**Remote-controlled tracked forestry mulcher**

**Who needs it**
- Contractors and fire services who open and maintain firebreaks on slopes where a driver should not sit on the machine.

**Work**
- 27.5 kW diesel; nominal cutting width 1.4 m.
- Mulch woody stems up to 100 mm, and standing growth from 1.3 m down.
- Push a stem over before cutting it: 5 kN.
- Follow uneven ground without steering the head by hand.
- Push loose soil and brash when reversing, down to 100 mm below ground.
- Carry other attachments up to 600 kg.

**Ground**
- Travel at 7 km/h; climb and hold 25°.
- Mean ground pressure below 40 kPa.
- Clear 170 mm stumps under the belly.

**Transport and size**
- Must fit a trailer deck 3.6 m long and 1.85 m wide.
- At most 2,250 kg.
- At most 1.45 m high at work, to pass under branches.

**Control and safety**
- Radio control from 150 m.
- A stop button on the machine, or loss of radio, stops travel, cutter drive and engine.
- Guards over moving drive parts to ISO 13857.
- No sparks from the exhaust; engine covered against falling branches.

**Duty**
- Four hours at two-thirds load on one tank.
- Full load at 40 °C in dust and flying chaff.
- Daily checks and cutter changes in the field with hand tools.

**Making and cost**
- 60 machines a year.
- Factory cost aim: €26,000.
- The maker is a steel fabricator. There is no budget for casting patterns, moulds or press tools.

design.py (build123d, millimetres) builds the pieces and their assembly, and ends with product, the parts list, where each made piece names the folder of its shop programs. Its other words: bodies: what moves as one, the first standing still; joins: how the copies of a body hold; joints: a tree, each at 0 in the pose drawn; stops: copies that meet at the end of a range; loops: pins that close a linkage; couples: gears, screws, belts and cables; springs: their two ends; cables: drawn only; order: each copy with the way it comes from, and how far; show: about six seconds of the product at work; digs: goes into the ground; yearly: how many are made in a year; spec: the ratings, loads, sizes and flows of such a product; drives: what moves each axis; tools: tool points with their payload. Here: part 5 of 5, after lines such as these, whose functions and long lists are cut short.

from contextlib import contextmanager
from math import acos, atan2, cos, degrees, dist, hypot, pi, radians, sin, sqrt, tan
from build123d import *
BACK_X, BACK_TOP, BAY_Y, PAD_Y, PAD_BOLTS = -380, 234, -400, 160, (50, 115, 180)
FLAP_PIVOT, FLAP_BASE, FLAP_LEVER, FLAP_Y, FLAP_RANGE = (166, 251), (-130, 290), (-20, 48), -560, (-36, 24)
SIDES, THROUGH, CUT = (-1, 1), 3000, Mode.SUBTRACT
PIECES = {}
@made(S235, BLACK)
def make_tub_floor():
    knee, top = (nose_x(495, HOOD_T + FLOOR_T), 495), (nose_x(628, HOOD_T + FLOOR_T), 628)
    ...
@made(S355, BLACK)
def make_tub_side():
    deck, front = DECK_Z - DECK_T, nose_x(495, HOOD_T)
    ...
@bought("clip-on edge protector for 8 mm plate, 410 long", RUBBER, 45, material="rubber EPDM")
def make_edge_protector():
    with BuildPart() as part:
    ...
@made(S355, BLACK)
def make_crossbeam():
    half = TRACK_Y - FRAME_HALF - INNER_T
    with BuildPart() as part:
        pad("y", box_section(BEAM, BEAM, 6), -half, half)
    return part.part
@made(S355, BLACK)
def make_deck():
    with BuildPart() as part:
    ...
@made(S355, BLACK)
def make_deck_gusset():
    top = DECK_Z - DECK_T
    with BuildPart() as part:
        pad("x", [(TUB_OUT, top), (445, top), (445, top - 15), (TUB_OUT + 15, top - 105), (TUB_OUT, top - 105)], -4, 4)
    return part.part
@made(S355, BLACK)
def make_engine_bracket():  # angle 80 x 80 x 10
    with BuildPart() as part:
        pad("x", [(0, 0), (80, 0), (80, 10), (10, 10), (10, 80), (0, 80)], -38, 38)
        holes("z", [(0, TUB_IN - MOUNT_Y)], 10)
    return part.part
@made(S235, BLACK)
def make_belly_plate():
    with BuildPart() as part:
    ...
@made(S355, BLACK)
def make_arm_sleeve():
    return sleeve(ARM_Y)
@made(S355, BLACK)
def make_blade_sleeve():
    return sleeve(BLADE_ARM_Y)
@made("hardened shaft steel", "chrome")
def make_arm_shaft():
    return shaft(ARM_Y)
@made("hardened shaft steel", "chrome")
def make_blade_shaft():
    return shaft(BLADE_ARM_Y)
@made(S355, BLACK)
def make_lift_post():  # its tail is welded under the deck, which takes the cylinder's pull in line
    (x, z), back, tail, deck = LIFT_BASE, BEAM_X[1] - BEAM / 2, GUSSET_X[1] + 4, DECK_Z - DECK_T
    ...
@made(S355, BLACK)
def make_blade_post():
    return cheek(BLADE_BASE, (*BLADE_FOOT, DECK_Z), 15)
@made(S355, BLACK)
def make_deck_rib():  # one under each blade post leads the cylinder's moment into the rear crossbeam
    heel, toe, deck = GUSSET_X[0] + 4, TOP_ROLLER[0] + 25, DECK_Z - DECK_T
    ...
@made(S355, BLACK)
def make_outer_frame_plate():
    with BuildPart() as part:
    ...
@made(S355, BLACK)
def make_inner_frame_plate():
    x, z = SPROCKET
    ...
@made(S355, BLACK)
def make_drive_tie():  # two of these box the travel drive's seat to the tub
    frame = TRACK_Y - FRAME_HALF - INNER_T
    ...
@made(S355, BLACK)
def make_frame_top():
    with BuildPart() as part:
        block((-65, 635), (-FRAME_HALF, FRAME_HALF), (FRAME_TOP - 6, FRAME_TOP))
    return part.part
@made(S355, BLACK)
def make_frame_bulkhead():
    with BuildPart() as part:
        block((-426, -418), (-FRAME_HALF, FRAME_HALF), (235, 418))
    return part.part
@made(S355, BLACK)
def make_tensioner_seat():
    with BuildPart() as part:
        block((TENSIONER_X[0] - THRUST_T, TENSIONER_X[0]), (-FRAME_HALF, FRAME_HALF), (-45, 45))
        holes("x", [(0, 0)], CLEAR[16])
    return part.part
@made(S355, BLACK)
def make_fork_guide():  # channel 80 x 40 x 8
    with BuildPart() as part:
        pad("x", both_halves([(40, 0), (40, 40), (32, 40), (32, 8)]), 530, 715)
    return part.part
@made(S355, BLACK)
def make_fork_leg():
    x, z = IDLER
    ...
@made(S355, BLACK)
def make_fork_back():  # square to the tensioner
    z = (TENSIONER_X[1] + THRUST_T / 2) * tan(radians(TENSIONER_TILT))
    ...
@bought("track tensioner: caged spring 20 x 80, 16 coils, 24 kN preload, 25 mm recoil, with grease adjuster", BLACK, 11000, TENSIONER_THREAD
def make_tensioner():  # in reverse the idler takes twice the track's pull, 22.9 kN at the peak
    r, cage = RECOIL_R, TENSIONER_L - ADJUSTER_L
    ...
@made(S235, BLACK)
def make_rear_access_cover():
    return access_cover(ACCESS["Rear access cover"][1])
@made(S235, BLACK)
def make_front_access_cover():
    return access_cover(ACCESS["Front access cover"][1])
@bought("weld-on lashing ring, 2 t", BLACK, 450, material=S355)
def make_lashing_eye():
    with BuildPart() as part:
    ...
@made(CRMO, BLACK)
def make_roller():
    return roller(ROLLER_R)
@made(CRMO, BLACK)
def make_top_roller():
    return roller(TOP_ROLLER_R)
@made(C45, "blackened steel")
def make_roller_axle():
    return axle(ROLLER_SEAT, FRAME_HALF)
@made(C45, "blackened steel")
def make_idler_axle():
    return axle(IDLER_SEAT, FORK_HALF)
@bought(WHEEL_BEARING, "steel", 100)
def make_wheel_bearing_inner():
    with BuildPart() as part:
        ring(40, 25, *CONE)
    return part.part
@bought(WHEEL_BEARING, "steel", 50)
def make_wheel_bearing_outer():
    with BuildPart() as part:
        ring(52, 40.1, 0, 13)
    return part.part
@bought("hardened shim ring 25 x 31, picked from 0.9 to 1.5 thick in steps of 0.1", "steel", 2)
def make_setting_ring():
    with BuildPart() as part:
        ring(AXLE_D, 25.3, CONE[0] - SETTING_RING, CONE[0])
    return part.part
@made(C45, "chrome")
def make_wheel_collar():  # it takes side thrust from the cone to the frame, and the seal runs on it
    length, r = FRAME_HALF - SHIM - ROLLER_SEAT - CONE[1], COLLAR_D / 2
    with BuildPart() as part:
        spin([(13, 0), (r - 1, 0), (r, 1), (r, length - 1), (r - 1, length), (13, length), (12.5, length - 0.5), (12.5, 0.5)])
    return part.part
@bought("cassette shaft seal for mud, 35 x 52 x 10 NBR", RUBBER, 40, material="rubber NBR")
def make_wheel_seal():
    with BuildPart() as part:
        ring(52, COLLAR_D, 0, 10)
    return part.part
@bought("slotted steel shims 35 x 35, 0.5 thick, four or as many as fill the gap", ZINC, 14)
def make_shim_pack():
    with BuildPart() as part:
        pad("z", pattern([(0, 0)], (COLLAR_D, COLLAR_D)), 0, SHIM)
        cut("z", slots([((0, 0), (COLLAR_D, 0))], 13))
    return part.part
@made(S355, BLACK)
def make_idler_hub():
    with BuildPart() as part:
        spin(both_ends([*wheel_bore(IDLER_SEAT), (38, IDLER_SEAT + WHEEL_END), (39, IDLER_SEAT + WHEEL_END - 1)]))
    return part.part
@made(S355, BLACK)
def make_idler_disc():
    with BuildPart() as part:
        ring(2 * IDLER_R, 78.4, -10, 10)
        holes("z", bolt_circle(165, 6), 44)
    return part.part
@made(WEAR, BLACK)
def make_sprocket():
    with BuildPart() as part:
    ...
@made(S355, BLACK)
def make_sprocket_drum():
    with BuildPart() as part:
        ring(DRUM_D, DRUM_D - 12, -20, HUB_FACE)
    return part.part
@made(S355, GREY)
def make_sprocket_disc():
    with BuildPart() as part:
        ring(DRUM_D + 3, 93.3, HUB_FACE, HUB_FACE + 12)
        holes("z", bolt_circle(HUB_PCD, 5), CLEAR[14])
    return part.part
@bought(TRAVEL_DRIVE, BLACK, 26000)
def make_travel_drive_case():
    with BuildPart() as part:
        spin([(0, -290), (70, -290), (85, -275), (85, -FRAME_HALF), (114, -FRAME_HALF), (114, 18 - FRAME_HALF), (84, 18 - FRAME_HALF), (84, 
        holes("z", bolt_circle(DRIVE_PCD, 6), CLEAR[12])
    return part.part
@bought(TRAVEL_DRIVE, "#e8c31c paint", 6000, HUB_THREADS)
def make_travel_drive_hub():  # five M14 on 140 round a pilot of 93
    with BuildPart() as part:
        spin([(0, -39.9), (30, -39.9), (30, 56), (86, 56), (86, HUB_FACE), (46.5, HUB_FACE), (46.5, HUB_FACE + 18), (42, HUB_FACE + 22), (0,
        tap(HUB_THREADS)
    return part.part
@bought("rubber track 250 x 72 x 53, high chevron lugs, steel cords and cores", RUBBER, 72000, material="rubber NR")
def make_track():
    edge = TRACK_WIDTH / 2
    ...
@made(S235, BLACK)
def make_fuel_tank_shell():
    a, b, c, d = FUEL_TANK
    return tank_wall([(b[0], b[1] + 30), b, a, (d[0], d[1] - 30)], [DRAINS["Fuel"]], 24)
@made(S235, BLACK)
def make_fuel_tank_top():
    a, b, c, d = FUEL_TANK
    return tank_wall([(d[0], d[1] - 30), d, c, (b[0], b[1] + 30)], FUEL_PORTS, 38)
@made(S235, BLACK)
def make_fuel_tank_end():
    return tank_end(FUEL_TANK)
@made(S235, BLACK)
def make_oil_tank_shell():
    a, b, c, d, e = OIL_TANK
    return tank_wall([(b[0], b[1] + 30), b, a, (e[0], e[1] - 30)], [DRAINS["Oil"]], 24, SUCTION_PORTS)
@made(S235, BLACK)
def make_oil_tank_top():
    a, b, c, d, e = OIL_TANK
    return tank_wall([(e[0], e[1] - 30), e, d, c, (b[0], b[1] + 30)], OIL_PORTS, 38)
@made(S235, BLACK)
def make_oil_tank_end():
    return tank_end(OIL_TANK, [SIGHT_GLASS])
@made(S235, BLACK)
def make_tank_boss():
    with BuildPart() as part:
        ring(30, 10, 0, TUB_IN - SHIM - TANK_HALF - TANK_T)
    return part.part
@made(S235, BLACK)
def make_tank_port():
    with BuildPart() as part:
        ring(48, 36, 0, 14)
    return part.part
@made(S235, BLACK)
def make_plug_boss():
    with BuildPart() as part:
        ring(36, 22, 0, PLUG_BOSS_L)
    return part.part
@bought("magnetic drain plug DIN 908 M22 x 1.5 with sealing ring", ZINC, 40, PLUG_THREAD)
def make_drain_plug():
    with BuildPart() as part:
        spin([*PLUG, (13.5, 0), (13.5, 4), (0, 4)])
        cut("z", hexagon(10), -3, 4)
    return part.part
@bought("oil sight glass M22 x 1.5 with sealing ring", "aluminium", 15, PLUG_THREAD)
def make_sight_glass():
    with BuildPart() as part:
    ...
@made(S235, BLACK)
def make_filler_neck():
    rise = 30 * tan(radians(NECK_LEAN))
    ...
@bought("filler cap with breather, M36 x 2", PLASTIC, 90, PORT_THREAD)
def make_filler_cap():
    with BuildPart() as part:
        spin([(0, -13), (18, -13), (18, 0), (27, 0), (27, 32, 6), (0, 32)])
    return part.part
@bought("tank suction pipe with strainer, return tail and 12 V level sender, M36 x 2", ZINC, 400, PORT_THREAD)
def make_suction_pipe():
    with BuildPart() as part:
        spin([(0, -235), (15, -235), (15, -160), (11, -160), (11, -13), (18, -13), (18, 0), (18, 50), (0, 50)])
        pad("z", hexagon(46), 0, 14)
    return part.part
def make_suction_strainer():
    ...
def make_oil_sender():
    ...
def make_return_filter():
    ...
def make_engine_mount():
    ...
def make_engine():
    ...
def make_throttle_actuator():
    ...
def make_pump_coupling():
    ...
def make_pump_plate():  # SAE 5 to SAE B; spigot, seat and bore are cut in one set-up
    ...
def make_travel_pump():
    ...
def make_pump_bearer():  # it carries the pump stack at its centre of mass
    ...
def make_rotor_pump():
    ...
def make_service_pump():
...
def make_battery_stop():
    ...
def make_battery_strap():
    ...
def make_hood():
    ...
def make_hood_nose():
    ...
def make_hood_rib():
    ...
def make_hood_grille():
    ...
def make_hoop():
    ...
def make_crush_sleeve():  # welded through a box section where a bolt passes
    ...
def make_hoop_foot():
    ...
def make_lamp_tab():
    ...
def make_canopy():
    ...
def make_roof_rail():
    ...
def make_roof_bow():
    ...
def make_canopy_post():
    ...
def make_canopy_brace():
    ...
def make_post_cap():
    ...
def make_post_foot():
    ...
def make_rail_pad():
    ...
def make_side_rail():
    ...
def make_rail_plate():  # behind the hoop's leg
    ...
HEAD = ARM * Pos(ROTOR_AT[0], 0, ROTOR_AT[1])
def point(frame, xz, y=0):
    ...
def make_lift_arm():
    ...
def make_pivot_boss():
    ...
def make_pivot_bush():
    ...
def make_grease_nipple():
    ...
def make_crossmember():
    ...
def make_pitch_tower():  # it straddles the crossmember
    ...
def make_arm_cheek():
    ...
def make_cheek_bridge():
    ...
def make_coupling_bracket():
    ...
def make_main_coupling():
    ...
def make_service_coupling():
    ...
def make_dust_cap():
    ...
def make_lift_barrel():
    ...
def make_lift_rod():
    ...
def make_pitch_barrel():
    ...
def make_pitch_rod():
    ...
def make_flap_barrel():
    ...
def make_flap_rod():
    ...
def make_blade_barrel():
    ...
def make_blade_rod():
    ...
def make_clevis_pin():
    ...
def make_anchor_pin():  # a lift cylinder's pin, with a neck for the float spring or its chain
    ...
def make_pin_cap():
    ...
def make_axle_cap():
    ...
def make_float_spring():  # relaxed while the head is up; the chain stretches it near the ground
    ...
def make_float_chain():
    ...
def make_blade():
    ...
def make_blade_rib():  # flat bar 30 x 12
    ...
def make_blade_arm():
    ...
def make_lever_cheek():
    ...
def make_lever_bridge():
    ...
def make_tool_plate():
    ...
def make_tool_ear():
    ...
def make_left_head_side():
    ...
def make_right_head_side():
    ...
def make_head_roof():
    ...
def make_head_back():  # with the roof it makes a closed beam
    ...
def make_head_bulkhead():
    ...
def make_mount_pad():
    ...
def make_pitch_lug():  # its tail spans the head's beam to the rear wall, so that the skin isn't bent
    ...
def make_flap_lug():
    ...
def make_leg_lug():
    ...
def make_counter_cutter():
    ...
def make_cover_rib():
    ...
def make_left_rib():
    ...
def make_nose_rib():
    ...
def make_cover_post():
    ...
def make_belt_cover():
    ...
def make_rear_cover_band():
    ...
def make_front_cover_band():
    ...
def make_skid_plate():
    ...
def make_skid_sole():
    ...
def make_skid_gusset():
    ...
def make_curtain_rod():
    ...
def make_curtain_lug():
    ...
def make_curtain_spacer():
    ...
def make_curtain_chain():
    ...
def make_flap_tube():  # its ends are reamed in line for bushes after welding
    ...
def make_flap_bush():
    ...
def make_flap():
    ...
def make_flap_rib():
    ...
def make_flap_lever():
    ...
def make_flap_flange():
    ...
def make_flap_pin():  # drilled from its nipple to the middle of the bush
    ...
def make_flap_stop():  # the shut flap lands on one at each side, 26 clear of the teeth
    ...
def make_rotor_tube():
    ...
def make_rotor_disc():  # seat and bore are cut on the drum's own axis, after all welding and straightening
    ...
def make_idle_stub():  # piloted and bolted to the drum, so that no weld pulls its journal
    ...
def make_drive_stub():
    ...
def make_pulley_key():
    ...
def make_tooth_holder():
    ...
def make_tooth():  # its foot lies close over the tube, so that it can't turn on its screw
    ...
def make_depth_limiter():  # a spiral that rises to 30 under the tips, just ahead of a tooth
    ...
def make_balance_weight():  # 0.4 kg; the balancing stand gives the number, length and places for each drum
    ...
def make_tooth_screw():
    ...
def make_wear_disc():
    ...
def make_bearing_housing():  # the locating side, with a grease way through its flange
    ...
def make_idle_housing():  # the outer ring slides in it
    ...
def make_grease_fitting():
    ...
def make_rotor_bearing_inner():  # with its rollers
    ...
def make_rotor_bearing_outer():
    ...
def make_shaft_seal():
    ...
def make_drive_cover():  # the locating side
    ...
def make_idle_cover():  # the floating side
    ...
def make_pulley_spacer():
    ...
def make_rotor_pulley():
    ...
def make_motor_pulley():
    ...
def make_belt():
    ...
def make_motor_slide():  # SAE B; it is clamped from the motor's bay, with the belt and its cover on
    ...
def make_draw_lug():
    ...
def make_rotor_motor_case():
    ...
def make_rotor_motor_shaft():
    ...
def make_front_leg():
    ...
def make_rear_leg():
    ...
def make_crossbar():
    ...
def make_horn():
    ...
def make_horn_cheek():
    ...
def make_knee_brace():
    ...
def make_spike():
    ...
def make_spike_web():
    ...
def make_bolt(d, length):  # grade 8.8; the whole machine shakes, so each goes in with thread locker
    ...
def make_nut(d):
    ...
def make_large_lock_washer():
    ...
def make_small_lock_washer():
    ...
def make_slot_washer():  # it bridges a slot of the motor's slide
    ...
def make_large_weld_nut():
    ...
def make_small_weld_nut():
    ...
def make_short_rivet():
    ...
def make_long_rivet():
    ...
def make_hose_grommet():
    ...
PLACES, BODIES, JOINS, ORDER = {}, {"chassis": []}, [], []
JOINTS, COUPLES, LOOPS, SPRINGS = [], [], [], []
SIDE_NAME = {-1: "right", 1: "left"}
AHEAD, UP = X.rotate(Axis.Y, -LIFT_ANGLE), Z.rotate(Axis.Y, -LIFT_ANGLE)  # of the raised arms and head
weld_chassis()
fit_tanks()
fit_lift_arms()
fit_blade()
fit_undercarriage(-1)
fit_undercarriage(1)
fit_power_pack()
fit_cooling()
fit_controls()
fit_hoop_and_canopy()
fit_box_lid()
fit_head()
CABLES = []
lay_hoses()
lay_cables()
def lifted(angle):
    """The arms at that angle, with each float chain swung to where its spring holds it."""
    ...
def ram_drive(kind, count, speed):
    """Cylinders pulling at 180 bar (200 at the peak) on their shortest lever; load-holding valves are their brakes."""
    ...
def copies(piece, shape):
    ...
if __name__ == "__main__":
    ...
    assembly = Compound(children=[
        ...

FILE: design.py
        *copies("Suction strainer", make_suction_strainer()),  # Suction strainer
        *copies("Oil sender", make_oil_sender()),  # Oil sender
        *copies("Return filter", make_return_filter()),  # Return filter
        *copies("Engine mount", make_engine_mount()),  # Engine mount
        *copies("Engine", make_engine()),  # Engine
        *copies("Throttle actuator", make_throttle_actuator()),  # Throttle actuator
        *copies("Pump coupling", make_pump_coupling()),  # Pump coupling
        *copies("Pump plate", make_pump_plate()),  # Pump plate
        *copies("Travel pump", make_travel_pump()),  # Travel pump
        *copies("Pump bearer", make_pump_bearer()),  # Pump bearer
        *copies("Rotor pump", make_rotor_pump()),  # Rotor pump
        *copies("Service pump", make_service_pump()),  # Service pump
        *copies("Valve block", make_valve_block()),  # Valve block
        *copies("Accumulator", make_accumulator()),  # Accumulator
        *copies("Muffler", make_muffler()),  # Muffler
        *copies("Muffler shield", make_muffler_shield()),  # Muffler shield
        *copies("Air cleaner", make_air_cleaner()),  # Air cleaner
        *copies("Fuel filter", make_fuel_filter()),  # Fuel filter
        *copies("Heat guard", make_heat_guard()),  # Heat guard
        *copies("Left guard", make_left_guard()),  # Left guard
        *copies("Right guard", make_right_guard()),  # Right guard
        *copies("Cooler", make_cooler()),  # Cooler
        *copies("Left cooler frame", make_left_cooler_frame()),  # Left cooler frame
        *copies("Right cooler frame", make_right_cooler_frame()),  # Right cooler frame
        *copies("Fan shroud", make_fan_shroud()),  # Fan shroud
        *copies("Left fan cage", make_left_fan_cage()),  # Left fan cage
        *copies("Right fan cage", make_right_fan_cage()),  # Right fan cage
        *copies("Fan ring", make_fan_ring()),  # Fan ring
        *copies("Seal frame", make_seal_frame()),  # Seal frame
        *copies("Shroud floor", make_shroud_floor()),  # Shroud floor
        *copies("Hose tunnel", make_hose_tunnel()),  # Hose tunnel
        *copies("Cooler seal", make_cooler_seal()),  # Cooler seal
        *copies("Fan guard", make_fan_guard()),  # Fan guard
        *copies("Fan motor", make_fan_motor()),  # Fan motor
        *copies("Fan wheel", make_fan_wheel()),  # Fan wheel
        *copies("Screen side", make_screen_side()),  # Screen side
        *copies("Left screen side", make_left_screen_side()),  # Left screen side
        *copies("Screen wrap", make_screen_wrap()),  # Screen wrap
        *copies("Brow strip", make_brow_strip()),  # Brow strip
        *copies("Side mesh", make_side_mesh()),  # Side mesh
        *copies("Top mesh", make_top_mesh()),  # Top mesh
        *copies("Rear mesh", make_rear_mesh()),  # Rear mesh
        *copies("Frame hinge leaf", make_frame_hinge_leaf()),  # Frame hinge leaf
        *copies("Door hinge leaf", make_door_hinge_leaf()),  # Door hinge leaf
        *copies("Latch base", make_latch_base()),  # Latch base
        *copies("Latch lever", make_latch_lever()),  # Latch lever
        *copies("Latch keeper", make_latch_keeper()),  # Latch keeper
        *copies("Box stand", make_box_stand()),  # Box stand
        *copies("Box floor", make_box_floor()),  # Box floor
        *copies("Box end", make_box_end()),  # Box end
        *copies("Hood pin", make_hood_pin()),  # Hood pin
        *copies("Hood ledge", make_hood_ledge()),  # Hood ledge
        *copies("Box cover", make_box_cover()),  # Box cover
        *copies("Lid gasket", make_lid_gasket()),  # Lid gasket
        *copies("Box lid", make_box_lid()),  # Box lid

        *copies("Driver board", make_driver_board()),  # Driver board
        *copies("Board spacer", make_board_spacer()),  # Board spacer
        *copies("Board screw", make_board_screw()),  # Board screw
        *copies("Radio receiver", make_radio_receiver()),  # Radio receiver
        *copies("Safety relay", make_safety_relay()),  # Safety relay
        *copies("Fuse box", make_fuse_box()),  # Fuse box
        *copies("Cable gland", make_cable_gland()),  # Cable gland
        *copies("Gland nut", make_gland_nut()),  # Gland nut
        *copies("Panel nut", make_panel_nut()),  # Panel nut
        *copies("Beacon", make_beacon()),  # Beacon
        *copies("Stop button", make_stop_button()),  # Stop button
        *copies("Camera", make_camera()),  # Camera
        *copies("Antenna", make_antenna()),  # Antenna
        *copies("Display", make_display()),  # Display
        *copies("Isolator", make_isolator()),  # Isolator
        *copies("Light bar", make_light_bar()),  # Light bar
        *copies("Shelf", make_shelf()),  # Shelf
        *copies("Battery", make_battery()),  # Battery
        *copies("Battery stop", make_battery_stop()),  # Battery stop
        *copies("Battery strap", make_battery_strap()),  # Battery strap
        *copies("Hood", make_hood()),  # Hood
        *copies("Hood nose", make_hood_nose()),  # Hood nose
        *copies("Hood rib", make_hood_rib()),  # Hood rib
        *copies("Hood grille", make_hood_grille()),  # Hood grille
        *copies("Hoop", make_hoop()),  # Hoop
        *copies("Crush sleeve", make_crush_sleeve()),  # Crush sleeve
        *copies("Hoop foot", make_hoop_foot()),  # Hoop foot
        *copies("Lamp tab", make_lamp_tab()),  # Lamp tab
        *copies("Canopy", make_canopy()),  # Canopy
        *copies("Roof rail", make_roof_rail()),  # Roof rail
        *copies("Roof bow", make_roof_bow()),  # Roof bow
        *copies("Canopy post", make_canopy_post()),  # Canopy post
        *copies("Canopy brace", make_canopy_brace()),  # Canopy brace
        *copies("Post cap", make_post_cap()),  # Post cap
        *copies("Post foot", make_post_foot()),  # Post foot
        *copies("Rail pad", make_rail_pad()),  # Rail pad
        *copies("Side rail", make_side_rail()),  # Side rail
        *copies("Rail plate", make_rail_plate()),  # Rail plate
        *copies("Lift arm", make_lift_arm()),  # Lift arm
        *copies("Pivot boss", make_pivot_boss()),  # Pivot boss
        *copies("Pivot bush", make_pivot_bush()),  # Pivot bush
        *copies("Grease nipple", make_grease_nipple()),  # Grease nipple
        *copies("Crossmember", make_crossmember()),  # Crossmember
        *copies("Pitch tower", make_pitch_tower()),  # Pitch tower
        *copies("Arm cheek", make_arm_cheek()),  # Arm cheek
        *copies("Cheek bridge", make_cheek_bridge()),  # Cheek bridge
        *copies("Coupling bracket", make_coupling_bracket()),  # Coupling bracket
        *copies("Main coupling", make_main_coupling()),  # Main coupling
        *copies("Service coupling", make_service_coupling()),  # Service coupling
        *copies("Dust cap", make_dust_cap()),  # Dust cap
        *copies("Lift barrel", make_lift_barrel()),  # Lift barrel
        *copies("Lift rod", make_lift_rod()),  # Lift rod
        *copies("Pitch barrel", make_pitch_barrel()),  # Pitch barrel
        *copies("Pitch rod", make_pitch_rod()),  # Pitch rod
        *copies("Flap barrel", make_flap_barrel()),  # Flap barrel
        *copies("Flap rod", make_flap_rod()),  # Flap rod
        *copies("Blade barrel", make_blade_barrel()),  # Blade barrel
        *copies("Blade rod", make_blade_rod()),  # Blade rod
        *copies("Clevis pin", make_clevis_pin()),  # Clevis pin
        *copies("Anchor pin", make_anchor_pin()),  # Anchor pin
        *copies("Pin cap", make_pin_cap()),  # Pin cap
        *copies("Axle cap", make_axle_cap()),  # Axle cap
        *copies("Float spring", make_float_spring()),  # Float spring
        *copies("Float chain", make_float_chain()),  # Float chain
        *copies("Blade", make_blade()),  # Blade
        *copies("Blade rib", make_blade_rib()),  # Blade rib
        *copies("Blade arm", make_blade_arm()),  # Blade arm
        *copies("Lever cheek", make_lever_cheek()),  # Lever cheek
        *copies("Lever bridge", make_lever_bridge()),  # Lever bridge
        *copies("Tool plate", make_tool_plate()),  # Tool plate
        *copies("Tool ear", make_tool_ear()),  # Tool ear
        *copies("Left head side", make_left_head_side()),  # Left head side
        *copies("Right head side", make_right_head_side()),  # Right head side
        *copies("Head roof", make_head_roof()),  # Head roof
        *copies("Head back", make_head_back()),  # Head back
        *copies("Head bulkhead", make_head_bulkhead()),  # Head bulkhead
        *copies("Mount pad", make_mount_pad()),  # Mount pad
        *copies("Pitch lug", make_pitch_lug()),  # Pitch lug
        *copies("Flap lug", make_flap_lug()),  # Flap lug
        *copies("Leg lug", make_leg_lug()),  # Leg lug
        *copies("Counter cutter", make_counter_cutter()),  # Counter cutter
        *copies("Cover rib", make_cover_rib()),  # Cover rib
        *copies("Left rib", make_left_rib()),  # Left rib
        *copies("Nose rib", make_nose_rib()),  # Nose rib
        *copies("Cover post", make_cover_post()),  # Cover post
        *copies("Belt cover", make_belt_cover()),  # Belt cover
        *copies("Rear cover band", make_rear_cover_band()),  # Rear cover band
        *copies("Front cover band", make_front_cover_band()),  # Front cover band
        *copies("Skid plate", make_skid_plate()),  # Skid plate
        *copies("Skid sole", make_skid_sole()),  # Skid sole
        *copies("Skid gusset", make_skid_gusset()),  # Skid gusset
        *copies("Curtain rod", make_curtain_rod()),  # Curtain rod
        *copies("Curtain lug", make_curtain_lug()),  # Curtain lug
        *copies("Curtain spacer", make_curtain_spacer()),  # Curtain spacer
        *copies("Curtain chain", make_curtain_chain()),  # Curtain chain
        *copies("Flap tube", make_flap_tube()),  # Flap tube
        *copies("Flap bush", make_flap_bush()),  # Flap bush
        *copies("Flap", make_flap()),  # Flap
        *copies("Flap rib", make_flap_rib()),  # Flap rib
        *copies("Flap lever", make_flap_lever()),  # Flap lever
        *copies("Flap flange", make_flap_flange()),  # Flap flange
        *copies("Flap pin", make_flap_pin()),  # Flap pin
        *copies("Flap stop", make_flap_stop()),  # Flap stop
        *copies("Rotor tube", make_rotor_tube()),  # Rotor tube
        *copies("Rotor disc", make_rotor_disc()),  # Rotor disc
        *copies("Idle stub", make_idle_stub()),  # Idle stub
        *copies("Drive stub", make_drive_stub()),  # Drive stub
        *copies("Pulley key", make_pulley_key()),  # Pulley key
        *copies("Tooth holder", make_tooth_holder()),  # Tooth holder
        *copies("Tooth", make_tooth()),  # Tooth
        *copies("Depth limiter", make_depth_limiter()),  # Depth limiter
        *copies("Balance weight", make_balance_weight()),  # Balance weight
        *copies("Tooth screw", make_tooth_screw()),  # Tooth screw
        *copies("Wear disc", make_wear_disc()),  # Wear disc
        *copies("Bearing housing", make_bearing_housing()),  # Bearing housing
        *copies("Idle housing", make_idle_housing()),  # Idle housing
        *copies("Grease fitting", make_grease_fitting()),  # Grease fitting
        *copies("Rotor bearing inner", make_rotor_bearing_inner()),  # Rotor bearing inner
        *copies("Rotor bearing outer", make_rotor_bearing_outer()),  # Rotor bearing outer
        *copies("Shaft seal", make_shaft_seal()),  # Shaft seal
        *copies("Drive cover", make_drive_cover()),  # Drive cover
        *copies("Idle cover", make_idle_cover()),  # Idle cover
        *copies("Pulley spacer", make_pulley_spacer()),  # Pulley spacer
        *copies("Rotor pulley", make_rotor_pulley()),  # Rotor pulley
        *copies("Motor pulley", make_motor_pulley()),  # Motor pulley
        *copies("Belt", make_belt()),  # Belt
        *copies("Motor slide", make_motor_slide()),  # Motor slide
        *copies("Draw lug", make_draw_lug()),  # Draw lug
        *copies("Rotor motor case", make_rotor_motor_case()),  # Rotor motor case
        *copies("Rotor motor shaft", make_rotor_motor_shaft()),  # Rotor motor shaft
        *copies("Front leg", make_front_leg()),  # Front leg
        *copies("Rear leg", make_rear_leg()),  # Rear leg
        *copies("Crossbar", make_crossbar()),  # Crossbar
        *copies("Horn", make_horn()),  # Horn
        *copies("Horn cheek", make_horn_cheek()),  # Horn cheek
        *copies("Knee brace", make_knee_brace()),  # Knee brace
        *copies("Spike", make_spike()),  # Spike
        *copies("Spike web", make_spike_web()),  # Spike web
        *copies("Large lock washer", make_large_lock_washer()),  # Large lock washer
        *copies("Small lock washer", make_small_lock_washer()),  # Small lock washer
        *copies("Slot washer", make_slot_washer()),  # Slot washer
        *copies("Large weld nut", make_large_weld_nut()),  # Large weld nut
        *copies("Small weld nut", make_small_weld_nut()),  # Small weld nut
        *copies("Short rivet", make_short_rivet()),  # Short rivet
        *copies("Long rivet", make_long_rivet()),  # Long rivet
        *copies("Hose grommet", make_hose_grommet()),  # Hose grommet
        *copies("Bolt M10x20", make_bolt(10, 20)),  # Bolt M10x20
        *copies("Bolt M12x20", make_bolt(12, 20)),  # Bolt M12x20
        *copies("Bolt M12x25", make_bolt(12, 25)),  # Bolt M12x25
        *copies("Bolt M16x40", make_bolt(16, 40)),  # Bolt M16x40
        *copies("Bolt M12x30", make_bolt(12, 30)),  # Bolt M12x30
        *copies("Bolt M12x35", make_bolt(12, 35)),  # Bolt M12x35
        *copies("Bolt M14x30", make_bolt(14, 30)),  # Bolt M14x30
        *copies("Bolt M8x12", make_bolt(8, 12)),  # Bolt M8x12
        *copies("Bolt M6x16", make_bolt(6, 16)),  # Bolt M6x16
        *copies("Bolt M8x20", make_bolt(8, 20)),  # Bolt M8x20
        *copies("Bolt M10x30", make_bolt(10, 30)),  # Bolt M10x30
        *copies("Bolt M10x25", make_bolt(10, 25)),  # Bolt M10x25
        *copies("Bolt M8x16", make_bolt(8, 16)),  # Bolt M8x16
        *copies("Bolt M6x10", make_bolt(6, 10)),  # Bolt M6x10
        *copies("Nut M8", make_nut(8)),  # Nut M8
        *copies("Nut M6", make_nut(6)),  # Nut M6
        *copies("Bolt M12x70", make_bolt(12, 70)),  # Bolt M12x70
        *copies("Bolt M8x70", make_bolt(8, 70)),  # Bolt M8x70
        *copies("Bolt M6x12", make_bolt(6, 12)),  # Bolt M6x12
        *copies("Bolt M12x40", make_bolt(12, 40)),  # Bolt M12x40
        *copies("Bolt M8x45", make_bolt(8, 45)),  # Bolt M8x45
        *copies("Nut M10", make_nut(10)),  # Nut M10
        *copies("Bolt M16x90", make_bolt(16, 90)),  # Bolt M16x90
        *copies("Nut M16", make_nut(16)),  # Nut M16
        *copies("Bolt M16x30", make_bolt(16, 30)),  # Bolt M16x30
    ])

product = {
    "name": "Remote-controlled tracked forestry mulcher",
    "yearly": 60,
    "pieces": PIECES,
    "bodies": BODIES,
    "joins": JOINS,  # welds are MAG fillets
    "joints": JOINTS,
    "loops": LOOPS,
    "couples": COUPLES,
    "springs": SPRINGS,
    "stops": [{"joint": "flap", "at": FLAP_RANGE[0], "between": ["Flap-1", "Flap stop-1"]}],
    # The drives share the engine's 27.5 kW, so none has its rated torque at its top speed while the others work: when the engine
    # sags 200 rpm under the throttle's setting, the board destrokes the travel pumps, and then the rotor pump.
    "drives": [
        # 20 cc x 320 bar x 20 x 0.9 at the peak, 210 bar rated; 52 L/min give 130 rpm and 7.9 km/h
        *[{"joint": f"{SIDE_NAME[s]} sprocket", "by": [f"Travel drive case-{k}", f"Travel drive hub-{k}"], "rated": 1200, "peak": 1830, "speed": 780, "brake": True} for k, s in enumerate(SIDES, 1)],
        ram_drive("Lift", count=2, speed=9),
        ram_drive("Pitch", count=1, speed=15),
        ram_drive("Flap", count=1, speed=40),
        ram_drive("Blade", count=2, speed=23),
        # 30 cc x 320 bar x 180 / 140 x 0.9 at the peak; 80 L/min give 2070 rpm
        {"joint": "rotor", "by": ["Rotor motor case-1", "Rotor motor shaft-1"], "rated": 100, "peak": 175, "speed": 12400},
        {"joint": "fan", "by": ["Fan motor-1", "Fan wheel-1"], "rated": 6, "peak": 11, "speed": 16000},
    ],
    "tools": [{"on": "Tool plate-1", "at": list(point(HEAD, (BACK_X - 20, 80))), "payload_kg": 600}],  # the linkage's rating
    # Rails, all 12 V from the 80 Ah battery and the 55 A alternator, behind the isolator:
    #   starter, 250 A on 35 mm2; logic, 5 A fuse (board J1.1, receiver, display, camera);
    #   coils, 30 A fuse, through the safety relay to board J1.2 to J1.5. The stop button or loss of radio drops
    #   the relay: the pumps centre, the brakes close and the engine stops.
    # A suppressor on each of the board's two rails takes load dumps. Board outputs, each a low-side switch with its diode:
    #   J2: four travel coils, brake release and rotor coil, 1.2 A each, and start relay 0.2 A, a lead to each. Their plus is
    #       switched too, the rotor's by itself, and read back, so that one chafed lead or shorted switch moves nothing;
    #   J3: lift, pitch, flap and blade both ways, float, unloading valve and fan reverse, 1.5 A each, one loom to the valve block;
    #   J4: stop solenoid 1 A, throttle actuator 3 A, light bar 3 A, beacon 0.5 A. With one coil of each pair on, 23 A in all.
    # Board inputs: J5 receiver, J6 display, J7 coolant, oil pressure, fuel, hydraulic oil level and temperature, and engine speed.
    # A switch on the radio's hand unit, read through J5, shuts the float valve before a push.
    "cables": CABLES,
    "order": ORDER,
    "digs": ["Blade-1"],
    "show": [
        {"move": {**lifted(-30), "flap": -30, "rotor": 720, "fan": 720}, "seconds": 2},
        {"move": {"left sprocket": 360, "right sprocket": 360, "rotor": 2160, "fan": 1440, "blade": 62}, "seconds": 2, "steady": True},
        {"move": {**lifted(21), "pitch": -18, "flap": 18, "rotor": 3240, "fan": 2160, "blade": 0}, "seconds": 3},
        {"move": {**lifted(0), "pitch": 0, "flap": 0, "rotor": 3960, "fan": 2880}, "seconds": 1.2},
    ],
    "spec": {"size": [3300, None, None], "grams": 2000000, "volts": 12,
             "loads": [{"on": "Crossbar-1", "newtons": 5000, "way": list(-AHEAD)}]},  # pushing over a stem of 100
}
